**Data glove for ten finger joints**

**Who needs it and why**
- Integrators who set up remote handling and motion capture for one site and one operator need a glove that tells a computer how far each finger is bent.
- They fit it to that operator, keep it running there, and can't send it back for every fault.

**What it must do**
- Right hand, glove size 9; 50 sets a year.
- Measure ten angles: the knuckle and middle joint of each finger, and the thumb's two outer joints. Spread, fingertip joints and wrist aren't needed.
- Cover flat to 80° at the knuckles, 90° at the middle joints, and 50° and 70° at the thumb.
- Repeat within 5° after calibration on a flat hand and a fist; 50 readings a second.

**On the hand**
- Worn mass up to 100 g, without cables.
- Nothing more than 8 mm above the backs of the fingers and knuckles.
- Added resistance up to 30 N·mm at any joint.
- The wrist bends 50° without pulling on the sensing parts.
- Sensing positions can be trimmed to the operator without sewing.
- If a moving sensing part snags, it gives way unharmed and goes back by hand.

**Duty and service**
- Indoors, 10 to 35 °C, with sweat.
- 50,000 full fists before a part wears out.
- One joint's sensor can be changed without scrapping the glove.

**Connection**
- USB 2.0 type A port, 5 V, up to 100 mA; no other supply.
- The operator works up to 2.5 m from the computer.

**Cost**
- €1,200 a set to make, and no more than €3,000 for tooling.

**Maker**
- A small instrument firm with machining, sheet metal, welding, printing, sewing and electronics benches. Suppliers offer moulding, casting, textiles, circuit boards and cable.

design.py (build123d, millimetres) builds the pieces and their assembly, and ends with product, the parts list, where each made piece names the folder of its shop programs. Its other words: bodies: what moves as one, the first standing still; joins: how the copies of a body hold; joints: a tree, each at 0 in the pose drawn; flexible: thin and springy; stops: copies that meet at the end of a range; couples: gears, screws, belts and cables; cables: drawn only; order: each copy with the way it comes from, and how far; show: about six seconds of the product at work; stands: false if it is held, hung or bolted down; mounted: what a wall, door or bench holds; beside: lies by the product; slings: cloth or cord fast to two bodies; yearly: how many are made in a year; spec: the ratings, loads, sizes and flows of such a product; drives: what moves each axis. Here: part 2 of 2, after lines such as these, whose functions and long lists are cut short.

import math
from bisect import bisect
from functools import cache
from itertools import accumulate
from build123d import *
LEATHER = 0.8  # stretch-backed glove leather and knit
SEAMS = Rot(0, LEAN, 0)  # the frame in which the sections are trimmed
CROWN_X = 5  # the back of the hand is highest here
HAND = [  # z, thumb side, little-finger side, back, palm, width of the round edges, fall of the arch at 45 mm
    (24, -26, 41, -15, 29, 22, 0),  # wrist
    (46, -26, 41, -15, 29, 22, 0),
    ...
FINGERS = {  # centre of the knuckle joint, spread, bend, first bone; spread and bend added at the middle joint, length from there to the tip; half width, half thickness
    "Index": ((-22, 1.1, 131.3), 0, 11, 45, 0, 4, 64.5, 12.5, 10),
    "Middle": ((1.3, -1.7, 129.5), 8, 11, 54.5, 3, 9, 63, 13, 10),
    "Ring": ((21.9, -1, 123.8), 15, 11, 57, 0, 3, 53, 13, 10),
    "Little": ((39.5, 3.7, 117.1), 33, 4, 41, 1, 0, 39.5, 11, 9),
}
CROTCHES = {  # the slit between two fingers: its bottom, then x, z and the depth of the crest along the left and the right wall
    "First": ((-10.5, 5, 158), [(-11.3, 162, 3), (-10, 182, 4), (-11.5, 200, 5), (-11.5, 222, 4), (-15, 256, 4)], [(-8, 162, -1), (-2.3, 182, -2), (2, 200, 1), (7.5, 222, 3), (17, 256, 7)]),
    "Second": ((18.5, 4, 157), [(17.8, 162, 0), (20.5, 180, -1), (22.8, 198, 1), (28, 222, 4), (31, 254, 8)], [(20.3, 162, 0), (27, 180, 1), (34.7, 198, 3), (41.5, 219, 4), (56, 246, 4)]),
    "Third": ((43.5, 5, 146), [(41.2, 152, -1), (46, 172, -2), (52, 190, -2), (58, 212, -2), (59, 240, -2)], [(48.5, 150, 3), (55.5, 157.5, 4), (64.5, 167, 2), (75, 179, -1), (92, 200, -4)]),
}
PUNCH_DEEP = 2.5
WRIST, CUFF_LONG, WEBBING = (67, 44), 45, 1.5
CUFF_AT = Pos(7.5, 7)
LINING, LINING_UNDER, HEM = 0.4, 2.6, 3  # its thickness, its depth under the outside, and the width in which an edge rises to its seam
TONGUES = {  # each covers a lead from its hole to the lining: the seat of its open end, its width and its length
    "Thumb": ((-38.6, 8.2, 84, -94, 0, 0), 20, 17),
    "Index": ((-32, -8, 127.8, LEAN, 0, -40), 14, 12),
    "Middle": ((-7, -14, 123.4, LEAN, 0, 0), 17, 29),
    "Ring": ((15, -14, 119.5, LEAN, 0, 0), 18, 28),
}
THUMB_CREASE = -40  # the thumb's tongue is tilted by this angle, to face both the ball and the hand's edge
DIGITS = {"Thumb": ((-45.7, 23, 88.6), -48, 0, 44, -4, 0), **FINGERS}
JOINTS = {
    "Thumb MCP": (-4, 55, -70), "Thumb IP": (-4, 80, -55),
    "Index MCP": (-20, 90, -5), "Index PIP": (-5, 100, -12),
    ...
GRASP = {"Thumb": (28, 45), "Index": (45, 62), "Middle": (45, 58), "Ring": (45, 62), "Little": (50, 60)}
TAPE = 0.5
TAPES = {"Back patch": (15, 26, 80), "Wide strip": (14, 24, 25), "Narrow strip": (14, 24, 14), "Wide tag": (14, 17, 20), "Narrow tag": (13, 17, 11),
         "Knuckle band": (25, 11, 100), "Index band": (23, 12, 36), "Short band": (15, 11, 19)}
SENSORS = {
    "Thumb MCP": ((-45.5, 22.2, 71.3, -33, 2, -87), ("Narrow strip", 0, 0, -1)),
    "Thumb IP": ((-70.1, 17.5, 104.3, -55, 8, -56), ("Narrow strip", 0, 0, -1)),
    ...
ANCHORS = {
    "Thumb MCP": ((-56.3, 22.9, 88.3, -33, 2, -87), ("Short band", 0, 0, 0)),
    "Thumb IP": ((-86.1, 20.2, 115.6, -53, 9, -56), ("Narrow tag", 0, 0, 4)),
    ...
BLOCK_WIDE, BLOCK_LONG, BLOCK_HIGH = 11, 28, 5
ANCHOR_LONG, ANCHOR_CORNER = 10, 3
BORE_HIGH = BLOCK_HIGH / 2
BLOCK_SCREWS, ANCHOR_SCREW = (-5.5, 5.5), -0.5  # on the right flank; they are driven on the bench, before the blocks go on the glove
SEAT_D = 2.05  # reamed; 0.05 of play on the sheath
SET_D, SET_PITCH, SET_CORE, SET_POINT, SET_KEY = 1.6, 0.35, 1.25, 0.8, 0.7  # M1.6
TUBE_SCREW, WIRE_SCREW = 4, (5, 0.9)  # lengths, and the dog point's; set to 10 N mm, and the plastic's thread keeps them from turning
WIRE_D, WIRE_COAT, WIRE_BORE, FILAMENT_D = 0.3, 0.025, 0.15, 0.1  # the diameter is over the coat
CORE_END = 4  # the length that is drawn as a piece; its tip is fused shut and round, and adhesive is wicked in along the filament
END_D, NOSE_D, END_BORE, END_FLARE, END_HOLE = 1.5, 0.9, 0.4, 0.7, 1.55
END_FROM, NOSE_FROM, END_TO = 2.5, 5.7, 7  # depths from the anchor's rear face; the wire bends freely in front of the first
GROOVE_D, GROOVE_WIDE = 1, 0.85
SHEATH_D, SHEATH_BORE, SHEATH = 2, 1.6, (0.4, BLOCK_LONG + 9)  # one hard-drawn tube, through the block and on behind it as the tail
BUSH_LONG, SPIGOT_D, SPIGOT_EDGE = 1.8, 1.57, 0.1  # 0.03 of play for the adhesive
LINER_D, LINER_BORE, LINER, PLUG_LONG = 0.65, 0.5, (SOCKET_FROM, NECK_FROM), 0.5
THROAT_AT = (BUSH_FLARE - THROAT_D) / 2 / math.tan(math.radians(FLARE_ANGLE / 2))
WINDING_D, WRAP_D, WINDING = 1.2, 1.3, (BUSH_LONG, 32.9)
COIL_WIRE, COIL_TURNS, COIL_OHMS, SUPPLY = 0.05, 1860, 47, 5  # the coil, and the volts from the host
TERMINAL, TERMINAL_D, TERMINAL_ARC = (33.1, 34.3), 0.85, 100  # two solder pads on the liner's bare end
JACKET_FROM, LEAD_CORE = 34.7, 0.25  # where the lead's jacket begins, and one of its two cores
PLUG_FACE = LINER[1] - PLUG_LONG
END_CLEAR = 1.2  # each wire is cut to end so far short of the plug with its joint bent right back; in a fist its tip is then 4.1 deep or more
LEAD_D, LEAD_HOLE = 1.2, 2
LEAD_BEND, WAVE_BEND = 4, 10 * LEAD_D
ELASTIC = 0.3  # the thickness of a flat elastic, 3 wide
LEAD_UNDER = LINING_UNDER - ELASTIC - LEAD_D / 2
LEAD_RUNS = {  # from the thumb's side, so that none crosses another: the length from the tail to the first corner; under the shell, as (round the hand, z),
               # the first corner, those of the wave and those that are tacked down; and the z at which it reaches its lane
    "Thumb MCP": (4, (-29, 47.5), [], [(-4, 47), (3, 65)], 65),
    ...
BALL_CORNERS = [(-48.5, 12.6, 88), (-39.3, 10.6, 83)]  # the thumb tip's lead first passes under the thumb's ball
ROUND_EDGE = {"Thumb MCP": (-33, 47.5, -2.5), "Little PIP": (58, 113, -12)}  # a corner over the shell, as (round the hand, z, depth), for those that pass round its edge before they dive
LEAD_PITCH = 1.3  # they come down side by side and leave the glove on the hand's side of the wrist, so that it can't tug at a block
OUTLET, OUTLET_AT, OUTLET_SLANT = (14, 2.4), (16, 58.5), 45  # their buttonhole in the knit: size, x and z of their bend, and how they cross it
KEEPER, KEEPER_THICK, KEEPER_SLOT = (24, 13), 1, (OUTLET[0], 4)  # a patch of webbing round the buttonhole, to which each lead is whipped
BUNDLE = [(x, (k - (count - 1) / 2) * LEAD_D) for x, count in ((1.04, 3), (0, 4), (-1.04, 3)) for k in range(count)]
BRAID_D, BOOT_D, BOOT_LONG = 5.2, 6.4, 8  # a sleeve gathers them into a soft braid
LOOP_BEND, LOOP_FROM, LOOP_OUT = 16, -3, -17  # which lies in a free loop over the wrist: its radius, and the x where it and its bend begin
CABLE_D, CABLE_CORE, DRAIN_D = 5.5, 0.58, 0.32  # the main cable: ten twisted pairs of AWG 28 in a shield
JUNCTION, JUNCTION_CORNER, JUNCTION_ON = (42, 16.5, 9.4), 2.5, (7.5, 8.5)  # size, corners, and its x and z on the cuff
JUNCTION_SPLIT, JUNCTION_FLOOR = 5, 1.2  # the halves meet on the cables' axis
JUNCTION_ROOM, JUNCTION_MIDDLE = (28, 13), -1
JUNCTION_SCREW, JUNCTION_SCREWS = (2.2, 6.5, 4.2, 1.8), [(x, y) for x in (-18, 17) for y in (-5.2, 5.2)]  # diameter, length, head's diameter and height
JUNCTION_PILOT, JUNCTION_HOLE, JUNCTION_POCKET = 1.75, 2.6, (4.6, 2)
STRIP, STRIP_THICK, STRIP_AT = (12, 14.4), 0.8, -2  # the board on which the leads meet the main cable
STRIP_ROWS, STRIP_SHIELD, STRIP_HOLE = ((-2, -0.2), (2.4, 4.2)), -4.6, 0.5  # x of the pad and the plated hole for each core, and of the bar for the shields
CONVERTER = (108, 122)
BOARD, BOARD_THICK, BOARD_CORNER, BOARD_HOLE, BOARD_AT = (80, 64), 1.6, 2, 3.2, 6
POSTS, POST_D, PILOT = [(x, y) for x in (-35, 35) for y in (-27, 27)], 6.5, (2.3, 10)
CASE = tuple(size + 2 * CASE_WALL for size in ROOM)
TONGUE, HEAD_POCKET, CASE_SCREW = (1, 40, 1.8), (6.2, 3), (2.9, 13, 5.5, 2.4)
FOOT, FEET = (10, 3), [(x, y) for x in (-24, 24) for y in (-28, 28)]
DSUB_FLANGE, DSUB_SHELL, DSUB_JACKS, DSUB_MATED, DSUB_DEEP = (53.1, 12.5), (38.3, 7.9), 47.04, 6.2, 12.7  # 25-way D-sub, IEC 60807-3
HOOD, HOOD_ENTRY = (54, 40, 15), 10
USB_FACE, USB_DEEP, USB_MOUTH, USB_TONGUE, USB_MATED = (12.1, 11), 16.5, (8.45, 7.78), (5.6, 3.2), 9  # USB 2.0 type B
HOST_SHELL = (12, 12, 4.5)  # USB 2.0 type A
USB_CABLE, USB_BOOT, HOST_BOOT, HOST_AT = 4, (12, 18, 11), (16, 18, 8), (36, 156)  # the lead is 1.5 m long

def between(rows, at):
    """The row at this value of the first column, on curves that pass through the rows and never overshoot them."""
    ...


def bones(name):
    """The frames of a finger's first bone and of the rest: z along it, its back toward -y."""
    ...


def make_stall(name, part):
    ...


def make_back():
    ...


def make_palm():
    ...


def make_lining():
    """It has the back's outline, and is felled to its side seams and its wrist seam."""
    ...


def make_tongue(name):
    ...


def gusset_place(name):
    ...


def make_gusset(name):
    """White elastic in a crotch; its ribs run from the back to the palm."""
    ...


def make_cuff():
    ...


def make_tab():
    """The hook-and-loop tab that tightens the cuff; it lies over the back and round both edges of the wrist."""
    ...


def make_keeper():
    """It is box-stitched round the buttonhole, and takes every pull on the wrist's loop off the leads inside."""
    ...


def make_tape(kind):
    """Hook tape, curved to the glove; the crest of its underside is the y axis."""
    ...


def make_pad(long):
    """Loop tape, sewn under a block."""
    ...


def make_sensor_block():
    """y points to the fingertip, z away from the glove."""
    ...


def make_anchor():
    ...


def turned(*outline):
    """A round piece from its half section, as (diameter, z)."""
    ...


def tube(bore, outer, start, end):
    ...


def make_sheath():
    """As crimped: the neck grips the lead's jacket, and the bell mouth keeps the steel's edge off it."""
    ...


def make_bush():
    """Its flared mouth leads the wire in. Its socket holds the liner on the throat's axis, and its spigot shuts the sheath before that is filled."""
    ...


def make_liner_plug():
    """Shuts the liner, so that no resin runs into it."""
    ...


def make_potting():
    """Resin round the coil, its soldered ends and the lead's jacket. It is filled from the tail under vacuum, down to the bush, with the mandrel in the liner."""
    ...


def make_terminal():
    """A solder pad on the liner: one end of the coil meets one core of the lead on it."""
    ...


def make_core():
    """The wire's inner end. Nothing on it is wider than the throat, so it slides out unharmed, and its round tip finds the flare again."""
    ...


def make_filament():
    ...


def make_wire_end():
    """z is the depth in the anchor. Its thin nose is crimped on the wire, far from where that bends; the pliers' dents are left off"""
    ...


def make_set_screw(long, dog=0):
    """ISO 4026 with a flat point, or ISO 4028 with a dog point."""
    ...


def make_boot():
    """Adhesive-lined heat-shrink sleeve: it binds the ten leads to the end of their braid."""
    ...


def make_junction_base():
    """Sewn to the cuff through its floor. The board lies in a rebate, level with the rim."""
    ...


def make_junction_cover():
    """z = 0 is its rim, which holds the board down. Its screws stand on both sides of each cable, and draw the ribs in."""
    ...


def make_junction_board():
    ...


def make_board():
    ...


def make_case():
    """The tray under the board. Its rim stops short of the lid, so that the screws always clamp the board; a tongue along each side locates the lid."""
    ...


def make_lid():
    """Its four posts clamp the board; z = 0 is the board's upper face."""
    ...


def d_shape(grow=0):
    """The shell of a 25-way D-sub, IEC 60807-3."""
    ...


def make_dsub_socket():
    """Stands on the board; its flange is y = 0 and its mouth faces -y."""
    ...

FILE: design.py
def make_dsub_plug():
    """Shell, hood and two jack screws; it comes from -y, and its hood begins at y = 0."""
    wide, long, high = HOOD
    with BuildPart() as plug:
        with BuildSketch(Plane.XY.offset(-high / 2)) as hood:
            Polygon((wide / 2, 0), (-wide / 2, 0), (-wide / 2, -14), (-9, -long), (9, -long), (wide / 2, -14), align=None)
            fillet(hood.vertices(), 2)
        extrude(amount=high)
        chamfer(plug.edges().group_by(Axis.Z)[0] + plug.edges().group_by(Axis.Z)[-1], 1)
        extrude(Plane.XZ * (d_shape(0.5) - d_shape(0.05)), -(DSUB_MATED - 0.3))
        with BuildSketch(Plane.XZ.offset(12)):
            with GridLocations(DSUB_JACKS, 0, 2, 1):
                Circle(3)
        extrude(amount=20)
        with Locations(Plane.XZ.offset(long)):
            Hole(CABLE_D / 2, HOOD_ENTRY)
    return plug.part


def usb_shape(play=0):
    """The room between shell and tongue of a USB type B socket."""
    with BuildSketch() as room:
        Rectangle(*(size - 2 * play for size in USB_MOUTH))
        chamfer(room.vertices().group_by(Axis.Y)[-1], 1.5)
        Rectangle(*(size + 2 * play for size in USB_TONGUE), mode=Mode.SUBTRACT)
    return room.sketch


def make_usb_plug(boot, shell):
    """A moulded end of the USB lead: its shell points to -y from y = 0, its cable leaves toward +y."""
    with BuildPart() as plug:
        Box(*boot, align=(Align.CENTER, Align.MIN, Align.CENTER))
        fillet(plug.edges().filter_by(Axis.Y), 2)
        with Locations(Plane.XZ.offset(-boot[1]) * Rot(180, 0, 0)):
            Hole(USB_CABLE / 2, boot[1] / 3)
        extrude(Plane.XZ * shell[0], shell[1])
    return plug.part


def make_host_plug():
    wide, long, high = HOST_SHELL
    return make_usb_plug(HOST_BOOT, (Rectangle(wide, high) - Pos(0, high / 5) * Rectangle(wide - 0.6, high / 2 - 0.3), long))


def make_usb_socket():
    """USB type B; stands on the board, its mouth at y = 0 faces +y."""
    with BuildPart() as socket:
        Box(USB_FACE[0], USB_DEEP, USB_FACE[1], align=(Align.CENTER, Align.MAX, Align.MIN))
        extrude(Plane.XZ.shift_origin((0, 0, USB_FACE[1] / 2)) * usb_shape(), USB_MATED, mode=Mode.SUBTRACT)
    return socket.part


def make_tapping_screw(d, long, head, high):
    return turned((0, -long), (d / 5, -long), (d, 0.8 * d - long), (d, 0), (head, 0), (head, 0.58 * high), (head * 2 / 3, high), (0, high))


def make_foot():
    return turned((0, -FOOT[1]), (FOOT[0] - 1.6, -FOOT[1]), (FOOT[0], 0), (0, 0))


# ---- Where things stand
def seat(row):
    """A block's place on the glove: y toward the fingertip, z out of the glove."""
    x, y, z, spread, bend, roll = row
    return Pos(x, y, z) * Rot(0, spread, 0) * Rot(90 - bend, 0, 0) * Rot(0, roll, 0)


def tape_place(row, tape):
    kind, turn, across, along = tape
    radius = TAPES[kind][2]
    return seat(row) * Rot(0, 0, turn) * Pos(0, along, -radius) * Rot(0, math.degrees(across / radius), 0) * Pos(0, 0, radius)


def tongue_place(name):
    """y runs from the lining toward the lead's hole, z out of the glove. The thumb's lies across its crease."""
    return seat(TONGUES[name][0]) * Rot(THUMB_CREASE * (name == "Thumb"), 0, 0)


def on_hand(x, turn, z, depth):
    """A point so deep under the outside: at x on the back of the hand, and from there round its edge by an angle."""
    _, _, y0, y1, edge, arch = between(HAND, z)
    x += (edge - depth) * math.sin(math.radians(turn))
    return Vector(x, (y0 + y1) / 2 - ((y1 - y0) / 2 - depth) * math.cos(math.radians(turn)) + arch * ((x - CROWN_X) / 45) ** 2, z)


def under_back(s, z, depth=LEAD_UNDER):
    """A point between shell and lining. s is x on the back of the hand, and runs on round its edges."""
    x0, x1, y0, y1, edge, _ = between(HAND, z)
    flat = min(max(s, x0 + edge), x1 - edge)
    return on_hand(flat, math.degrees((s - flat) / ((edge + (y1 - y0) / 2) / 2 - LEAD_UNDER)), z, depth)


def rounded(corners, radius):
    """Places and headings of a lead in the bends between the first and the last of these corners, and on the straights before them."""
    stops = []
    for a, p, b in zip(corners, corners[1:], corners[2:]):
        u, v = (p - a).normalized(), (b - p).normalized()
        turn, side = u.get_angle(v), (v - u * u.dot(v)).normalized()
        start, steps = p - u * radius * math.tan(math.radians(turn / 2)), math.ceil(round(turn / 30, 3))
        gap = (start - (stops[-1][0] if stops else a)).dot(u)
        stops += [(start - u * back, u) for back in range(7, round(gap) - 4, 7)[::-1]]
        for t in (math.radians(turn * k / steps) for k in range(gap < 0.3 or turn < 10, steps + 1)):
            stops.append((start + (u * math.sin(t) + side * (1 - math.cos(t))) * radius, u * math.cos(t) + side * math.sin(t)))
    return stops


def across(channel):
    """A lead's place among the ten that lie side by side, in pitches from their middle."""
    return list(LEAD_RUNS).index(channel) - (len(LEAD_RUNS) - 1) / 2


@cache
def lead_run(channel):
    """A lead's way under the shell, laid out flat as (round the hand, z): its first two corners, the stops in its wave, and those from there to its lane."""
    _, first, wave, tacked, low = LEAD_RUNS[channel]
    x = OUTLET_AT[0] + across(channel) * LEAD_PITCH
    corners = [Vector(p) for p in (first, *wave, *tacked, (x, low), (x, OUTLET_AT[1]))]
    flexing = rounded(corners[:len(wave) + 2], WAVE_BEND)
    return corners[:2], flexing, rounded([flexing[-1][0] if wave else corners[0], *corners[len(wave) + 1:]], LEAD_BEND)


def laid(place, heading, depth=LEAD_UNDER):
    """A place and a heading of that flat layout, on the hand."""
    here, ahead = (under_back(p.X, p.Y, depth) for p in (place, place + heading * 0.1))
    return here, (ahead - here).normalized()


@cache
def dive(channel):
    """A lead's stops from the sensor's tail to where it lies under the shell, and which of them is in its hole."""
    first, second = lead_run(channel)[0]
    under, heading = laid(first, (second - first).normalized())
    tail = [(mouth(channel) * Pos(0, 0, SHEATH[1] + z)).position for z in (0, LEAD_RUNS[channel][0])]
    outside = tail + [under_back(*corner) for name, corner in ROUND_EDGE.items() if name == channel]
    inside = [*map(Vector, BALL_CORNERS * (channel == "Thumb IP")), under, under + heading]
    stops, hole = rounded(outside + inside, LEAD_BEND), inside[0] + (outside[-1] - inside[0]).normalized() * LEATHER
    return stops, min(range(len(stops)), key=lambda k: (stops[k][0] - hole).length)


def lead_hole(channel):
    """Where a lead passes through the shell; z runs along it."""
    stops, hole = dive(channel)
    return Location(Plane(stops[hole][0], z_dir=stops[hole][1]))


def hinge(channel):
    """The frame of the wearer's joint: x along its axis, the back of the digit toward -y."""
    digit, joint = channel.split()
    return bones(digit)[joint != "MCP"] * Rot(0, 0, JOINTS[channel][2])


def mouth(channel):
    """A sensor's frame: z runs from its mouth to its lead."""
    return seat(SENSORS[channel][0]) * Pos(0, BLOCK_LONG / 2, 2 * TAPE + BORE_HIGH) * Rot(90, 0, 0)


def eye(channel):
    """The frame of an anchor's hole: z runs into it from the rear face."""
    return seat(ANCHORS[channel][0]) * Pos(0, -ANCHOR_LONG / 2, 2 * TAPE + BORE_HIGH) * Rot(-90, 0, 0)


def drawn_bend(channel):
    digit, joint = channel.split()
    return DIGITS[digit][2 if joint == "MCP" else 5]


def bow(channel, angle):
    """The wire's free bow, from the bush's throat to the wire end, with the joint at this angle."""
    turned_by = hinge(channel) * Rot(drawn_bend(channel) - angle, 0, 0) * hinge(channel).inverse()
    ends = [mouth(channel) * Pos(0, 0, THROAT_AT) * Rot(180, 0, 0), turned_by * eye(channel) * Pos(0, 0, END_FROM)]
    turn = math.radians(Plane(ends[0]).z_dir.get_angle(Plane(ends[1]).z_dir))
    reach = (ends[1].position - ends[0].position).length / 3 / math.cos(turn / 4) ** 2
    return Edge.make_bezier(*[(end * Pos(0, 0, z)).position for end, z in zip([ends[0]] * 2 + [ends[1]] * 2, (0, reach, -reach, 0))])


@cache
def draw_rate(channel):
    """Millimetres of wire drawn by one degree, over the joint's whole range."""
    back, fist = JOINTS[channel][:2]
    return round((bow(channel, fist).length - bow(channel, back).length) / (fist - back), 3)


def tip_depth(channel, angle):
    """How deep the wire's tip lies in the sensor, with the joint at this angle."""
    return PLUG_FACE - END_CLEAR - bow(channel, angle).length + bow(channel, JOINTS[channel][0]).length


CHANNELS = list(SENSORS)
BLOCK_AT = {c: seat(SENSORS[c][0]) * Pos(0, 0, 2 * TAPE) for c in CHANNELS}
ANCHOR_AT = {c: seat(ANCHORS[c][0]) * Pos(0, 0, 2 * TAPE) for c in CHANNELS}
CORE_AT = {c: mouth(c) * Pos(0, 0, tip_depth(c, drawn_bend(c)) - CORE_END) for c in CHANNELS}
TAPED = {kind: [(c, table) for c in CHANNELS for table in (SENSORS, ANCHORS) if table[c][1][0] == kind] for kind in TAPES}
OUTLET_WAY = Pos(under_back(*OUTLET_AT)) * Rot(180 - OUTLET_SLANT, 0, 0)
KEEPER_AT = Pos(OUTLET_AT[0], HAND[0][3], OUTLET_AT[1] - (LEAD_UNDER + KEEPER_THICK / 2) / math.tan(math.radians(OUTLET_SLANT))) * Rot(90, 0, 0)
JUNCTION_AT = CUFF_AT * Pos(JUNCTION_ON[0], -WRIST[1] / 2 - WEBBING, JUNCTION_ON[1]) * Rot(90, 0, 0)
RIM_AT = JUNCTION_AT * Pos(0, 0, JUNCTION_SPLIT)
STRIP_TOP = RIM_AT * Pos(STRIP_AT, 0)
LOOP_AT = Pos(LOOP_OUT, RIM_AT.position.Y, RIM_AT.position.Z + LOOP_BEND)
BOOT_AT = LOOP_AT * Pos(LOOP_FROM - LOOP_OUT, 0, LOOP_BEND) * Rot(0, -90, 0)
CASE_AT = Pos(*CONVERTER, FOOT[1])
DECK = CASE_AT * Pos(0, 0, BOARD_AT + BOARD_THICK)
DSUB_AT = DECK * Pos(0, -BOARD[1] / 2 - 0.4)
PLUG_AT = DSUB_AT * Pos(0, -DSUB_MATED, DSUB_FLANGE[1] / 2)
USB_AT = DECK * Pos(0, CASE[1] / 2)
USB_ENDS = [(USB_AT * Pos(0, 2, USB_FACE[1] / 2), USB_BOOT), (Pos(*HOST_AT, HOST_BOOT[2] / 2), HOST_BOOT)]

if __name__ == "__main__":
    block, anchor, block_pad, anchor_pad = make_sensor_block(), make_anchor(), make_pad(BLOCK_LONG), make_pad(ANCHOR_LONG)
    sheath, bush, potting, terminal, core, wire_end = make_sheath(), make_bush(), make_potting(), make_terminal(), make_core(), make_wire_end()
    liner, liner_plug, winding, wrap = tube(LINER_BORE, LINER_D, *LINER), make_liner_plug(), tube(LINER_D, WINDING_D, *WINDING), tube(WINDING_D, WRAP_D, BUSH_LONG, LINER[1])
    tube_screw, wire_screw, case_screw, foot = make_set_screw(TUBE_SCREW), make_set_screw(*WIRE_SCREW), make_tapping_screw(*CASE_SCREW), make_foot()
    filament, junction_screw = make_filament(), make_tapping_screw(*JUNCTION_SCREW)
    tapes = {kind: [tape_place(*table[c]) * make_tape(kind) for c, table in TAPED[kind]] for kind in TAPES}
    assembly = Compound(children=[
        CUFF_AT * make_cuff(),  # Cuff-1
        CUFF_AT * make_tab(),  # Tab-1
        SEAMS * make_back(),  # Back-1
        SEAMS * make_palm(),  # Palm-1
        SEAMS * make_lining(),  # Lining-1
        tongue_place("Thumb") * make_tongue("Thumb"),  # Thumb tongue-1
        tongue_place("Index") * make_tongue("Index"),  # Index tongue-1
        tongue_place("Middle") * make_tongue("Middle"),  # Middle tongue-1
        tongue_place("Ring") * make_tongue("Ring"),  # Ring tongue-1
        SEAMS * make_stall("Thumb", "root"),  # Thumb root-1
        SEAMS * make_stall("Thumb", "sleeve"),  # Thumb sleeve-1
        SEAMS * make_stall("Thumb", "tip"),  # Thumb tip-1
        SEAMS * make_stall("Index", "root"),  # Index root-1
        SEAMS * make_stall("Index", "sleeve"),  # Index sleeve-1
        SEAMS * make_stall("Index", "tip"),  # Index tip-1
        SEAMS * make_stall("Middle", "root"),  # Middle root-1
        SEAMS * make_stall("Middle", "sleeve"),  # Middle sleeve-1
        SEAMS * make_stall("Middle", "tip"),  # Middle tip-1
        SEAMS * make_stall("Ring", "root"),  # Ring root-1
        SEAMS * make_stall("Ring", "sleeve"),  # Ring sleeve-1
        SEAMS * make_stall("Ring", "tip"),  # Ring tip-1
        SEAMS * make_stall("Little", "root"),  # Little root-1
        SEAMS * make_stall("Little", "sleeve"),  # Little sleeve-1
        SEAMS * make_stall("Little", "tip"),  # Little tip-1
        gusset_place("First") * make_gusset("First"),  # First gusset-1
        gusset_place("Second") * make_gusset("Second"),  # Second gusset-1
        gusset_place("Third") * make_gusset("Third"),  # Third gusset-1
        *tapes["Back patch"],  # Back patch
        *tapes["Wide strip"],  # Wide strip
        *tapes["Narrow strip"],  # Narrow strip
        *tapes["Wide tag"],  # Wide tag
        *tapes["Narrow tag"],  # Narrow tag
        *tapes["Knuckle band"],  # Knuckle band
        *tapes["Index band"],  # Index band
        *tapes["Short band"],  # Short band
        *[BLOCK_AT[c] * Pos(0, 0, -TAPE) * block_pad for c in CHANNELS],  # Block pad
        *[ANCHOR_AT[c] * Pos(0, 0, -TAPE) * anchor_pad for c in CHANNELS],  # Anchor pad
        *[BLOCK_AT[c] * block for c in CHANNELS],  # Sensor block
        *[ANCHOR_AT[c] * anchor for c in CHANNELS],  # Anchor
        *[BLOCK_AT[c] * Pos(SHEATH_D / 2 + TUBE_SCREW, y, BORE_HIGH) * Rot(0, 90, 0) * tube_screw for c in CHANNELS for y in BLOCK_SCREWS],  # Tube screw
        *[ANCHOR_AT[c] * Pos(GROOVE_D / 2 + WIRE_SCREW[0], ANCHOR_SCREW, BORE_HIGH) * Rot(0, 90, 0) * wire_screw for c in CHANNELS],  # Wire screw
        *[mouth(c) * sheath for c in CHANNELS],  # Sheath
        *[mouth(c) * bush for c in CHANNELS],  # Entry bush
        *[mouth(c) * liner for c in CHANNELS],  # Liner
        *[mouth(c) * winding for c in CHANNELS],  # Winding
        *[mouth(c) * wrap for c in CHANNELS],  # Coil wrap
        *[mouth(c) * potting for c in CHANNELS],  # Potting
        *[mouth(c) * liner_plug for c in CHANNELS],  # Liner plug
        *[mouth(c) * Rot(0, 0, turn) * terminal for c in CHANNELS for turn in (0, 180)],  # Lead terminal
        *[CORE_AT[c] * core for c in CHANNELS],  # Core wire
        *[CORE_AT[c] * filament for c in CHANNELS],  # Core filament
        *[eye(c) * wire_end for c in CHANNELS],  # Wire end
        BOOT_AT * make_boot(),  # Junction sleeve-1
        KEEPER_AT * make_keeper(),  # Keeper-1
        JUNCTION_AT * make_junction_base(),  # Junction base-1
        STRIP_TOP * Pos(0, 0, -STRIP_THICK) * make_junction_board(),  # Junction board-1
        RIM_AT * make_junction_cover(),  # Junction cover-1
        *[JUNCTION_AT * Pos(x, y, JUNCTION[2] - JUNCTION_POCKET[1]) * junction_screw for x, y in JUNCTION_SCREWS],  # Junction screw
        CASE_AT * make_case(),  # Converter case-1
        DECK * Pos(0, 0, -BOARD_THICK) * make_board(),  # Converter board-1
        DSUB_AT * make_dsub_socket(),  # Glove socket-1
        USB_AT * make_usb_socket(),  # USB socket-1
        DECK * make_lid(),  # Converter lid-1
        *[CASE_AT * Pos(x, y, HEAD_POCKET[1]) * Rot(180, 0, 0) * case_screw for x, y in POSTS],  # Case screw
        *[CASE_AT * Pos(x, y) * foot for x, y in FEET],  # Foot
        PLUG_AT * make_dsub_plug(),  # Glove plug-1
        USB_ENDS[0][0] * make_usb_plug(USB_BOOT, (usb_shape(0.05), USB_MATED + 2)),  # USB plug-1
        USB_ENDS[1][0] * make_host_plug(),  # Host plug-1
    ])


# ---- What moves with what
def copy(piece, channel):
    return f"{piece}-{CHANNELS.index(channel) + 1}"


def tape_copy(channel, table):
    kind = table[channel][1][0]
    return f"{kind}-{TAPED[kind].index((channel, table)) + 1}"


def pair(piece, channel):
    """The copies of a piece that each channel has twice."""
    return [f"{piece}-{2 * CHANNELS.index(channel) + k}" for k in (1, 2)]


def near_body(channel):
    """The link that carries a channel's sensor."""
    return "hand" if channel.endswith("MCP") else f"{channel.split()[0].lower()} first bone"


def far_body(channel):
    """The link that carries its anchor."""
    return f"{channel.split()[0].lower()} {'first bone' if channel.endswith('MCP') else 'end'}"


def core_body(channel):
    return f"{channel} core"


def point(place, x=0, y=0, z=0):
    return [round(v, 2) for v in (place * Pos(x, y, z)).position]


def way(place, x=0, y=0, z=0):
    return [round(v, 4) for v in (place * Pos(x, y, z)).position - place.position]


def stop(body, place, heading):
    return [body, [round(v, 2) for v in place], [round(v, 4) for v in heading]]


def free_wire(channel):
    """The core wire along the liner, out of the mouth, over the joint and through the wire end."""
    out = way(mouth(channel), z=-1)
    return {"d": WIRE_D, "finish": "stainless steel", "through": [
        [core_body(channel), point(CORE_AT[channel], z=CORE_END / 2), out], [near_body(channel), point(mouth(channel), z=THROAT_AT), out],
        *[[far_body(channel), point(eye(channel), z=z), way(eye(channel), z=1)] for z in (END_FROM, END_TO)]]}


def fine_wire(channel, d, finish, *stops):
    return {"d": d, "finish": finish, "through": [[near_body(channel), point(mouth(channel), x, 0, z), way(mouth(channel), z=1)] for x, z in stops]}


def coil_end(channel, side):
    """One end of the winding, from its last turn to its own pad."""
    return fine_wire(channel, COIL_WIRE, "copper", *((side * TERMINAL_D / 2, z) for z in (WINDING[1], TERMINAL[0] + 0.3)))


def lead_core(channel, side):
    """One core of the lead, from that pad into the jacket."""
    return fine_wire(channel, LEAD_CORE, "white plastic", (side * TERMINAL_D / 2, TERMINAL[0] + 0.6), (side * LEAD_D / 3, JACKET_FROM))


def along_x(place, *points):
    """Stops at these points of a frame that stands still, heading along its x."""
    return [["hand", point(place, *p), way(place, x=1)] for p in points]


def in_loop(up=0, out=0):
    """The stops of the braid, or of a lead at this place in it, from the sleeve round the loop and through the junction's clamp."""
    places = [BOOT_AT, *(LOOP_AT * Rot(0, -turn, 0) * Pos(0, 0, LOOP_BEND) * Rot(0, -90, 0) for turn in range(0, 181, 45))]
    stops = [["hand", point(place, up, -out), way(place, z=1)] for place in places]
    return stops + along_x(RIM_AT, *((x, -up, out) for x in (-JUNCTION[0] / 2, JUNCTION_MIDDLE - JUNCTION_ROOM[0] / 2)))


def in_jacket(up=0, out=0):
    """The stops of the main cable, or of a wire at this place in it, from the junction's clamp to the plug's cups. It is 1.5 m long"""
    return (along_x(RIM_AT, *((x, up, out) for x in (JUNCTION_MIDDLE + JUNCTION_ROOM[0] / 2, JUNCTION[0] / 2)))
            + along_x(PLUG_AT * Rot(0, 0, 90), *((x - HOOD[1], -out, up) for x in (0, HOOD_ENTRY))))


def on_bone(channel, stops):
    """Stops of a lead or its elastic: those past the knuckle go with the digit. The little finger's hole, and the bend into it, stay with the hand."""
    tack = dive(channel)[0][dive(channel)[1]][0].Z + LEAD_BEND * (channel == "Little PIP")
    knuckle = min(hinge(f"{channel.split()[0]} MCP").position.Z, tack)
    return [stop(near_body(channel) if place.Z >= knuckle else "hand", place, heading) for place, heading in stops]

def lead(channel):
    """From the sensor's neck through the glove's shell, down the back over the lining, out at the keeper and round the loop to the junction's board."""
    through = [[near_body(channel), point(mouth(channel), z=z), way(mouth(channel), z=1)] for z in (JACKET_FROM, SHEATH[1])]
    through += on_bone(channel, dive(channel)[0] + [laid(*flat) for part in lead_run(channel)[1:] for flat in part])
    corner, slant = under_back(OUTLET_AT[0] + across(channel) * LEAD_PITCH, OUTLET_AT[1]), Plane(OUTLET_WAY).z_dir
    outlet = [*rounded([corner + (0, 0, LEAD_BEND), corner, corner + slant], LEAD_BEND), (corner + slant * 2 * PUNCH_DEEP, slant)]
    out, up = sorted(BUNDLE, key=lambda spot: -spot[1])[list(LEAD_RUNS).index(channel)]
    through += [stop("hand", *place) for place in outlet] + in_loop(up, out) + along_x(STRIP_TOP, (STRIP_SHIELD, across(channel) * LEAD_D, LEAD_D / 2))
    return {"d": LEAD_D, "finish": "#e4e0d4 plastic", "through": through}


def elastic(channel):
    """It spans a lead's wave, next to the lining."""
    wave = lead_run(channel)[1]
    start = next(place for (place, heading), (_, then) in zip(wave, wave[1:]) if heading != then)
    chord = wave[-1][0] - start
    return {"d": ELASTIC, "finish": "black rubber", "through": on_bone(channel, [laid(start + chord * k / 6, chord.normalized(), LINING_UNDER - ELASTIC / 2) for k in range(7)])}


def board_core(channel, row):
    """One core of a lead, from the end of its jacket to its pad on the junction's board."""
    y = across(channel) * LEAD_D
    return {"d": LEAD_CORE, "finish": "white plastic", "through": along_x(STRIP_TOP, (STRIP_SHIELD, y + row * LEAD_D / 4, LEAD_D / 2), (STRIP_ROWS[row][0], y + row * LEAD_D / 4, LEAD_CORE / 2))}


def cable_wire(d, finish, hole, y, under, spot):
    """One wire of the main cable: from its plated hole, so far under the board, to its spot in the jacket, and on to the plug."""
    through = [["hand", point(STRIP_TOP, hole, y, z), way(STRIP_TOP, z=-1)] for z in (0, -STRIP_THICK)]
    through += along_x(STRIP_TOP, (hole + under, y, -STRIP_THICK - under)) + in_jacket(*spot)
    return {"d": d, "finish": finish, "through": through}


def cable_core(channel, row):
    k, under = across(channel), (4.4 - row) * CABLE_CORE
    return cable_wire(CABLE_CORE, "white plastic", STRIP_ROWS[row][1], k * LEAD_D, under, (k * CABLE_CORE * 0.6, (2 * row - 1) * CABLE_CORE * (0.6 + (k + 0.5) % 2)))


SENSOR_PARTS = ("Sheath", "Entry bush", "Liner", "Liner plug", "Winding", "Coil wrap", "Potting")
NEIGHBOURS = dict(zip(CROTCHES, zip(FINGERS, list(FINGERS)[1:])))
GLOVE = {"Cuff": "#1b1b20 fabric", "Tab": "#26262a fabric", "Back": "#1d1e26 fabric", "Palm": "#1c1d1e leather",
         **{f"{digit} {part}": "#1c1d1e leather" for digit in DIGITS for part in ("root", "sleeve", "tip")}, **{f"{crotch} gusset": "#f2efe8 fabric" for crotch in CROTCHES}}
bodies = {"hand": []}
for digit in DIGITS:
    bodies[f"{digit.lower()} first bone"] = [f"{digit} root-1", f"{digit} sleeve-1"]
    bodies[f"{digit.lower()} end"] = [f"{digit} tip-1"]
for crotch, (left, _) in NEIGHBOURS.items():
    bodies[f"{left.lower()} first bone"].append(f"{crotch} gusset-1")
for digit in TONGUES:
    bodies["hand" if digit == "Thumb" else f"{digit.lower()} first bone"].append(f"{digit} tongue-1")
for c in CHANNELS:
    bodies[near_body(c)] += [tape_copy(c, SENSORS), *(copy(p, c) for p in ("Block pad", "Sensor block", *SENSOR_PARTS)), *pair("Lead terminal", c), *pair("Tube screw", c)]
    bodies[far_body(c)] += [tape_copy(c, ANCHORS), *(copy(p, c) for p in ("Anchor pad", "Anchor", "Wire end", "Wire screw"))]
    bodies[core_body(c)] = [copy("Core wire", c), copy("Core filament", c)]

joins = [["Back-1", "Cuff-1", "sew"], ["Palm-1", "Cuff-1", "sew"], ["Back-1", "Palm-1", "sew"], ["Lining-1", "Back-1", "sew"], ["Keeper-1", "Back-1", "sew"],
         ["Tab-1", "Cuff-1", "sew"],  # sewn at one end, hook and loop at the other
         ["Junction base-1", "Cuff-1", "sew"],
         *[[f"{digit} tongue-1", "Palm-1" if digit == "Thumb" else f"{digit} root-1", "sew"] for digit in TONGUES],
         ["Glove socket-1", "Converter board-1", "solder"], ["USB socket-1", "Converter board-1", "solder"],
         ["Glove plug-1", "Glove socket-1", "press"],  # plugged in and held by its two jack screws
         ["USB plug-1", "USB socket-1", "press"],  # plugged in and held by the socket's springs
         *[[f"Foot-{k + 1}", "Converter case-1", "glue"] for k in range(len(FEET))]]
for digit in DIGITS:  # The glove comes whole, and neighbouring roots are one piece of leather; these joins only carry it across the hinges
    joins += [[f"{digit} root-1", f"{other}-1", "sew"] for other in ("Palm", "Back")[:1 + (digit != "Thumb")]]
    joins += [[f"{digit} sleeve-1", f"{digit} {part}-1", "sew"] for part in ("root", "tip")]
joins += [[f"{crotch} gusset-1", f"{finger} {'sleeve' if finger == 'Little' else 'root'}-1", "sew"] for crotch, fingers in NEIGHBOURS.items() for finger in fingers]
for c in CHANNELS:
    digit, joint = c.split()
    under = ("Palm" if digit == "Thumb" else "Back", f"{digit} root") if joint == "MCP" else (f"{digit} sleeve", f"{digit} tip")
    for table, section, pad, holder in ((SENSORS, under[0], "Block pad", "Sensor block"), (ANCHORS, under[1], "Anchor pad", "Anchor")):
        joins += [[tape_copy(c, table), f"{section}-1", "sew"],  # box-stitched along all four edges, before leads and lining go in, so that no end can lift or swing
                  [copy(pad, c), tape_copy(c, table), "sew"],  # hook and loop: the block peels off and is set again to suit the hand
                  [copy(holder, c), copy(pad, c), "glue"]]  # the pad is self-adhesive; thread through the block's four holes takes the peel
    joins += [[copy(a, c), copy(b, c), "glue"] for a, b in (("Entry bush", "Sheath"), ("Potting", "Sheath"), ("Coil wrap", "Potting"), ("Winding", "Coil wrap"),
                                                           ("Liner", "Winding"), ("Liner plug", "Liner"), ("Liner", "Entry bush"), ("Core filament", "Core wire"))]
    joins += [[terminal, copy("Liner", c), "glue"] for terminal in pair("Lead terminal", c)]

# The wearer's hand is the hinge and the drive of every joint, and the leather folds over it. Each core follows its own wire, evenly within 1 mm.
# Bent back, block and anchor meet before the core's tip reaches the liner's plug. There is no stop the other way: when a block is peeled off
# or the wire snags, it slides out of the sensor with no load on either, and is threaded in again by hand.
# The glove also bends at the last finger joints, in spread and at the wrist; it doesn't measure these, and they are drawn stiff
joints, couples, stops = [], [], []
for c in CHANNELS:
    travel = [angle - drawn_bend(c) for angle in JOINTS[c][:2]]
    ends = [round(tip_depth(c, drawn_bend(c)) - depth, 2) for depth in (PLUG_FACE, THROAT_AT)]
    joints += [{"name": c, "type": "hinge", "on": near_body(c), "moves": far_body(c), "at": point(hinge(c)), "axis": way(hinge(c), x=-1), "range": travel,
                "flexes": f"{c.split()[0]} {'root' if c.endswith('MCP') else 'sleeve'}-1", "holds_by": "hand"},
               {"name": core_body(c), "type": "slide", "on": near_body(c), "moves": core_body(c), "at": point(CORE_AT[c], z=CORE_END / 2), "axis": way(mouth(c), z=-1), "range": ends,
                "comes_out": True}]
    stops += [{"joint": core_body(c), "at": ends[0], "between": [copy("Core wire", c), copy("Liner plug", c)]}]
    couples += [{"follows": core_body(c), "drive": c, "ratio": draw_rate(c), "cable": True}]


def put(copies, place, travel, **direction):
    return {"put": copies if isinstance(copies, list) else [copies], "from": way(place, **direction), "travel": travel}


# The glove's holes are punched, and its tapes, keeper and junction base are sewn on while it is still unlined.
order = [{"put": [f"{section}-1" for section in GLOVE]}]
order += [put(tape_copy(c, table), seat(table[c][0]), 20, z=1) for c in CHANNELS for table in (SENSORS, ANCHORS)]
order += [put("Keeper-1", KEEPER_AT, 10, z=1), put("Junction base-1", JUNCTION_AT, 15, z=1)]
for c in CHANNELS:
    # Liner and bush are bonded together on a mandrel, and the coil is wound against the bush. Coil ends and lead are soldered to the two pads in the open, and taped over.
    # The sheath comes along the lead and is bonded on the bush; only then is it filled and crimped. After the cure the mandrel is drawn.
    # The wire is cut to length with its filament in it, and its end is crimped on both and locked in the anchor.
    order += [{"group": f"{c} wire", "steps": [{"put": [copy("Core wire", c)]}, put(copy("Core filament", c), mouth(c), 3, z=-1)]},
              {"group": f"{c} sensor", "steps": [
                  {"put": [copy("Liner", c)]}, put(copy("Liner plug", c), mouth(c), 3, z=1), put(copy("Entry bush", c), mouth(c), 5, z=-1), {"put": [copy("Winding", c)], "in_place": "wound"},
                  *[put(terminal, mouth(c), 3, x=side) for terminal, side in zip(pair("Lead terminal", c), (1, -1))], {"put": [copy("Coil wrap", c)], "in_place": "wound"},
                  put(copy("Sheath", c), mouth(c), 40, z=1), {"put": [copy("Potting", c)], "in_place": "poured"}, put(f"@{c} wire", mouth(c), 35, z=-1),
                  put(copy("Sensor block", c), mouth(c), 35, z=-1), put(pair("Tube screw", c), BLOCK_AT[c], 8, x=1), put(copy("Block pad", c), BLOCK_AT[c], 5, z=-1)]},
              {"group": f"{c} anchor", "steps": [{"put": [copy("Anchor", c)]}, put(copy("Wire end", c), eye(c), 10, z=-1), put(copy("Wire screw", c), ANCHOR_AT[c], 8, x=1),
                                                 put(copy("Anchor pad", c), ANCHOR_AT[c], 5, z=-1)]},
              put([f"@{c} sensor", f"@{c} anchor"], BLOCK_AT[c], 20, z=1)]
# Each lead is pushed in through its hole. With cuff and palm turned back over the fingers, the leads are laid and tacked in the open, with their elastics,
# and out through the keeper; then tongues and lining are felled in over them by hand. Last, they are soldered to the junction's board and clamped.
order += [{"put": [f"{digit} tongue-1"], "path": [way(tongue_place(digit), z=-6), [0, 0, -160]]} for digit in TONGUES]
order += [{"put": ["Lining-1"], "path": [[0, 6, 0], [0, 0, -140]]}, put("Junction sleeve-1", BOOT_AT, 10, z=1),
          put("Junction board-1", JUNCTION_AT, 10, z=1), put("Junction cover-1", JUNCTION_AT, 10, z=1), put([f"Junction screw-{k + 1}" for k in range(len(JUNCTION_SCREWS))], JUNCTION_AT, 15, z=1),
          {"group": "board", "steps": [{"put": ["Converter board-1"]}, put(["Glove socket-1", "USB socket-1"], Pos(), 15, z=1)]},
          {"group": "converter", "steps": [{"put": ["Converter case-1"]}, put("@board", Pos(), 20, z=1), put("Converter lid-1", Pos(), 20, z=1),
                                           put([f"Case screw-{k + 1}" for k in range(len(POSTS))], Pos(), 20, z=-1), put([f"Foot-{k + 1}" for k in range(len(FEET))], Pos(), 5, z=-1)]},
          put("@converter", Pos(), 30, z=1), put("Glove plug-1", Pos(), 12, y=-1), put("USB plug-1", Pos(), 15, y=1), put("Host plug-1", Pos(), 15, z=1)]


def grip(digits, amount, joints=("MCP", "PIP", "IP")):
    """Those joints of those digits bent by that share of a grasp."""
    return {c: round(amount * GRASP[c.split()[0]][not c.endswith("MCP")]) for c in CHANNELS if c.split()[0] in digits and c.split()[1] in joints}


def made(name, material, finish, **more):
    return {name: {"folder": name.lower().replace(" ", "_"), "material": material, "finish": finish, **more}}


def tapped(start, end):
    return {"male": False, "d": SET_D, "pitch": SET_PITCH, "from": start, "to": end}


product = {
    "name": "Data glove with ten wire-core displacement sensors, black build",
    "yearly": 50,
    "pieces": {
        **{section: {"bought": "sports glove, right hand, size 9, leather with a knit back, unlined", "material": finish.split()[1], "finish": finish} for section, finish in GLOVE.items()},
        **{k: v for name in (*TAPES, "Block pad", "Anchor pad", "Keeper") for k, v in made(name, "fabric", "#2a292c fabric").items()},
        **{k: v for name in ("Lining", *(f"{digit} tongue" for digit in TONGUES)) for k, v in made(name, "fabric", "#26262a fabric").items()},
        # ABS is light and takes adhesive, and unlike a metal block it is no shorted turn round the coil.
        **made("Sensor block", "ABS", "#34353c plastic", threads=[tapped([BLOCK_WIDE / 2, y, BORE_HIGH], [SEAT_D / 2, y, BORE_HIGH]) for y in BLOCK_SCREWS]),
        **made("Anchor", "ABS", "#34353c plastic", threads=[tapped([BLOCK_WIDE / 2, ANCHOR_SCREW, BORE_HIGH], [END_HOLE / 2, ANCHOR_SCREW, BORE_HIGH])]),
        **made("Sheath", "stainless steel 304", "stainless steel", set=True),
        **made("Entry bush", "PPSU", "#c9b48a plastic"),
        **made("Wire end", "stainless steel 304", "stainless steel"),
        **made("Converter case", "PA12", "dark grey plastic"), **made("Converter lid", "PA12", "dark grey plastic"), **made("Converter board", "FR4", "green"),
        **made("Junction base", "PA12", "black plastic"), **made("Junction cover", "PA12", "black plastic"), **made("Junction board", "FR4", "green"),
        "Tube screw": {"bought": f"ISO4026 M{SET_D}x{TUBE_SCREW}", "finish": "blackened steel"},
        "Wire screw": {"bought": f"dog point set screw ISO 4028 M{SET_D} x {WIRE_SCREW[0]}", "material": "steel", "finish": "blackened steel", "grams": 0.05,
                       "threads": [{"male": True, "d": SET_D, "pitch": SET_PITCH, "from": [0, 0, 0], "to": [0, 0, WIRE_SCREW[1] - WIRE_SCREW[0]]}]},
        # One length of tube with its filament runs from this end to the anchor; the part that bends is among the cables
        "Core wire": {"bought": f"superelastic nickel-titanium tube {WIRE_D - 2 * WIRE_COAT:g} x {WIRE_BORE}, cut to length with one end fused shut, coated to {WIRE_D} with resin-bonded PTFE",
                      "material": "nickel-titanium", "finish": "stainless steel", "grams": 0.001, "flexible": True},
        "Core filament": {"bought": f"music wire {FILAMENT_D}, EN 10270-1 DH, relative permeability about 80", "material": "spring steel", "finish": "steel", "grams": 0.0002, "flexible": True},
        "Liner": {"bought": f"polyimide tube {LINER_D} x {LINER_BORE}, lined with PTFE", "material": "polyimide", "finish": "#b8741a plastic", "grams": 0.007},
        "Liner plug": {"bought": f"nylon monofilament {LINER_BORE}, cut to length", "material": "PA6", "finish": "white plastic", "grams": 0.0001},
        "Winding": {"bought": f"enamelled copper wire {COIL_WIRE}, {COIL_TURNS} turns in four layers, {COIL_OHMS} ohms", "material": "copper", "finish": "copper", "grams": 0.1},
        "Coil wrap": {"bought": "polyimide film tape 0.05", "material": "polyimide", "finish": "#b8741a plastic", "grams": 0.009},
        "Potting": {"bought": "epoxy potting resin", "material": "epoxy resin", "finish": "black plastic", "grams": 0.02},
        "Lead terminal": {"bought": "bondable solder terminal, one pad on polyimide", "material": "polyimide", "finish": "copper", "grams": 0.0002},
        "Junction sleeve": {"bought": "adhesive-lined heat-shrink sleeve 9/3", "material": "rubber", "finish": "grey rubber", "grams": 0.1},
        "USB plug": {"bought": "moulded USB type B plug, on an A to B lead, 5 V 0.5 A", "material": "PVC", "finish": "black plastic", "grams": 6},
        "Host plug": {"bought": "moulded USB type A supply plug, on an A to B lead, 5 V 0.5 A", "material": "PVC", "finish": "black plastic", "grams": 6},
        "Glove socket": {"bought": "D-sub 25 socket, right angle, 3 A", "material": "steel", "finish": "zinc steel", "grams": 12},
        "Glove plug": {"bought": "D-sub 25 plug with solder cups, hood, cable clamp and jack screws, 3 A", "material": "ABS", "finish": "grey plastic", "grams": 26},
        "USB socket": {"bought": "USB type B socket, right angle, 5 V 1 A", "material": "steel", "finish": "zinc steel", "grams": 3},
        "Case screw": {"bought": f"TAPPING {CASE_SCREW[0]}x{CASE_SCREW[1]}"},
        "Junction screw": {"bought": f"TAPPING {JUNCTION_SCREW[0]}x{JUNCTION_SCREW[1]}"},
        "Foot": {"bought": f"FOOT {FOOT[0]}x{FOOT[1]}"},
    },
    "bodies": bodies,
    "joins": joins,
    "joints": joints,
    "stops": stops,
    "couples": couples,
    "drives": [],  # it only measures: the wearer's hand moves every axis
    "slings": [[f"{crotch} gusset-1", *(f"{finger.lower()} first bone" for finger in fingers)] for crotch, fingers in NEIGHBOURS.items()],
    # Rails: 5 V from the host's USB port, 40 mA, behind the 200 mA resettable fuse F1; from it the regulator U7 makes 3.3 V, 30 mA, for all the chips.
    # The TVS array U8, right behind the USB socket, clamps both data lines and the 5 V rail.
    # No motor, brake or fan, so no stop circuit. Coil n (1 to 10: thumb, index, middle, ring, little; knuckle first) has a two-core shielded lead to its own
    # pads on the junction's board, where it can be unsoldered alone. From there one pair of the main cable runs to the solder cups n and n + 13 of the keyed plug;
    # the shields end on pins 13 and 25. In the converter each coil, with 56 ohms and 15 nF C0G, times a Schmitt gate (U2, U3, U4, U6; 11 mA peak).
    # One more gate of each chip is timed by a fixed coil. U1 starts the gates in turn, counts each one's period through the selector U5,
    # and divides it by that of its chip's reference, which cancels the drift of thresholds, rail and clock.
    "cables": [*map(free_wire, CHANNELS), *(wire(c, side) for wire in (coil_end, lead_core) for c in CHANNELS for side in (1, -1)), *map(lead, CHANNELS),
               *(elastic(c) for c in CHANNELS if LEAD_RUNS[c][2]), {"d": BRAID_D, "finish": "#26262a fabric", "through": in_loop()},
               *(wire(c, row) for wire in (board_core, cable_core) for c in CHANNELS for row in (0, 1)),
               cable_wire(DRAIN_D, "tin", STRIP_SHIELD, 0, 3.4 * CABLE_CORE, (0, 0)), {"d": CABLE_D, "finish": "grey plastic", "through": in_jacket()},
               {"d": USB_CABLE, "finish": "black plastic", "through": [
                   ["hand", point(place, y=boot[1] * share), [0, ahead, 0]] for (place, boot), ahead in zip(USB_ENDS, (1, -1)) for share in (2 / 3, 1.2)[::ahead]]}],
    "order": order,
    "show": [*({"move": grip([digit], 1, ("PIP", "IP")), "seconds": 0.5} for digit in (*FINGERS, "Thumb")), {"move": grip(DIGITS, 1), "seconds": 1},
             {"move": {c: JOINTS[c][0] - drawn_bend(c) for c in CHANNELS}, "seconds": 1.2}, {"move": grip(DIGITS, 0.8), "seconds": 1}, {"move": grip(DIGITS, 0), "seconds": 0.8}],
    "stands": False,
    "mounted": ["Cuff-1"],  # it is worn, and the hand inside carries it and keeps its shape
    "beside": ["Converter case-1"],
    "spec": {"grams": 185, "volts": SUPPLY, "watts": 0.2},
}
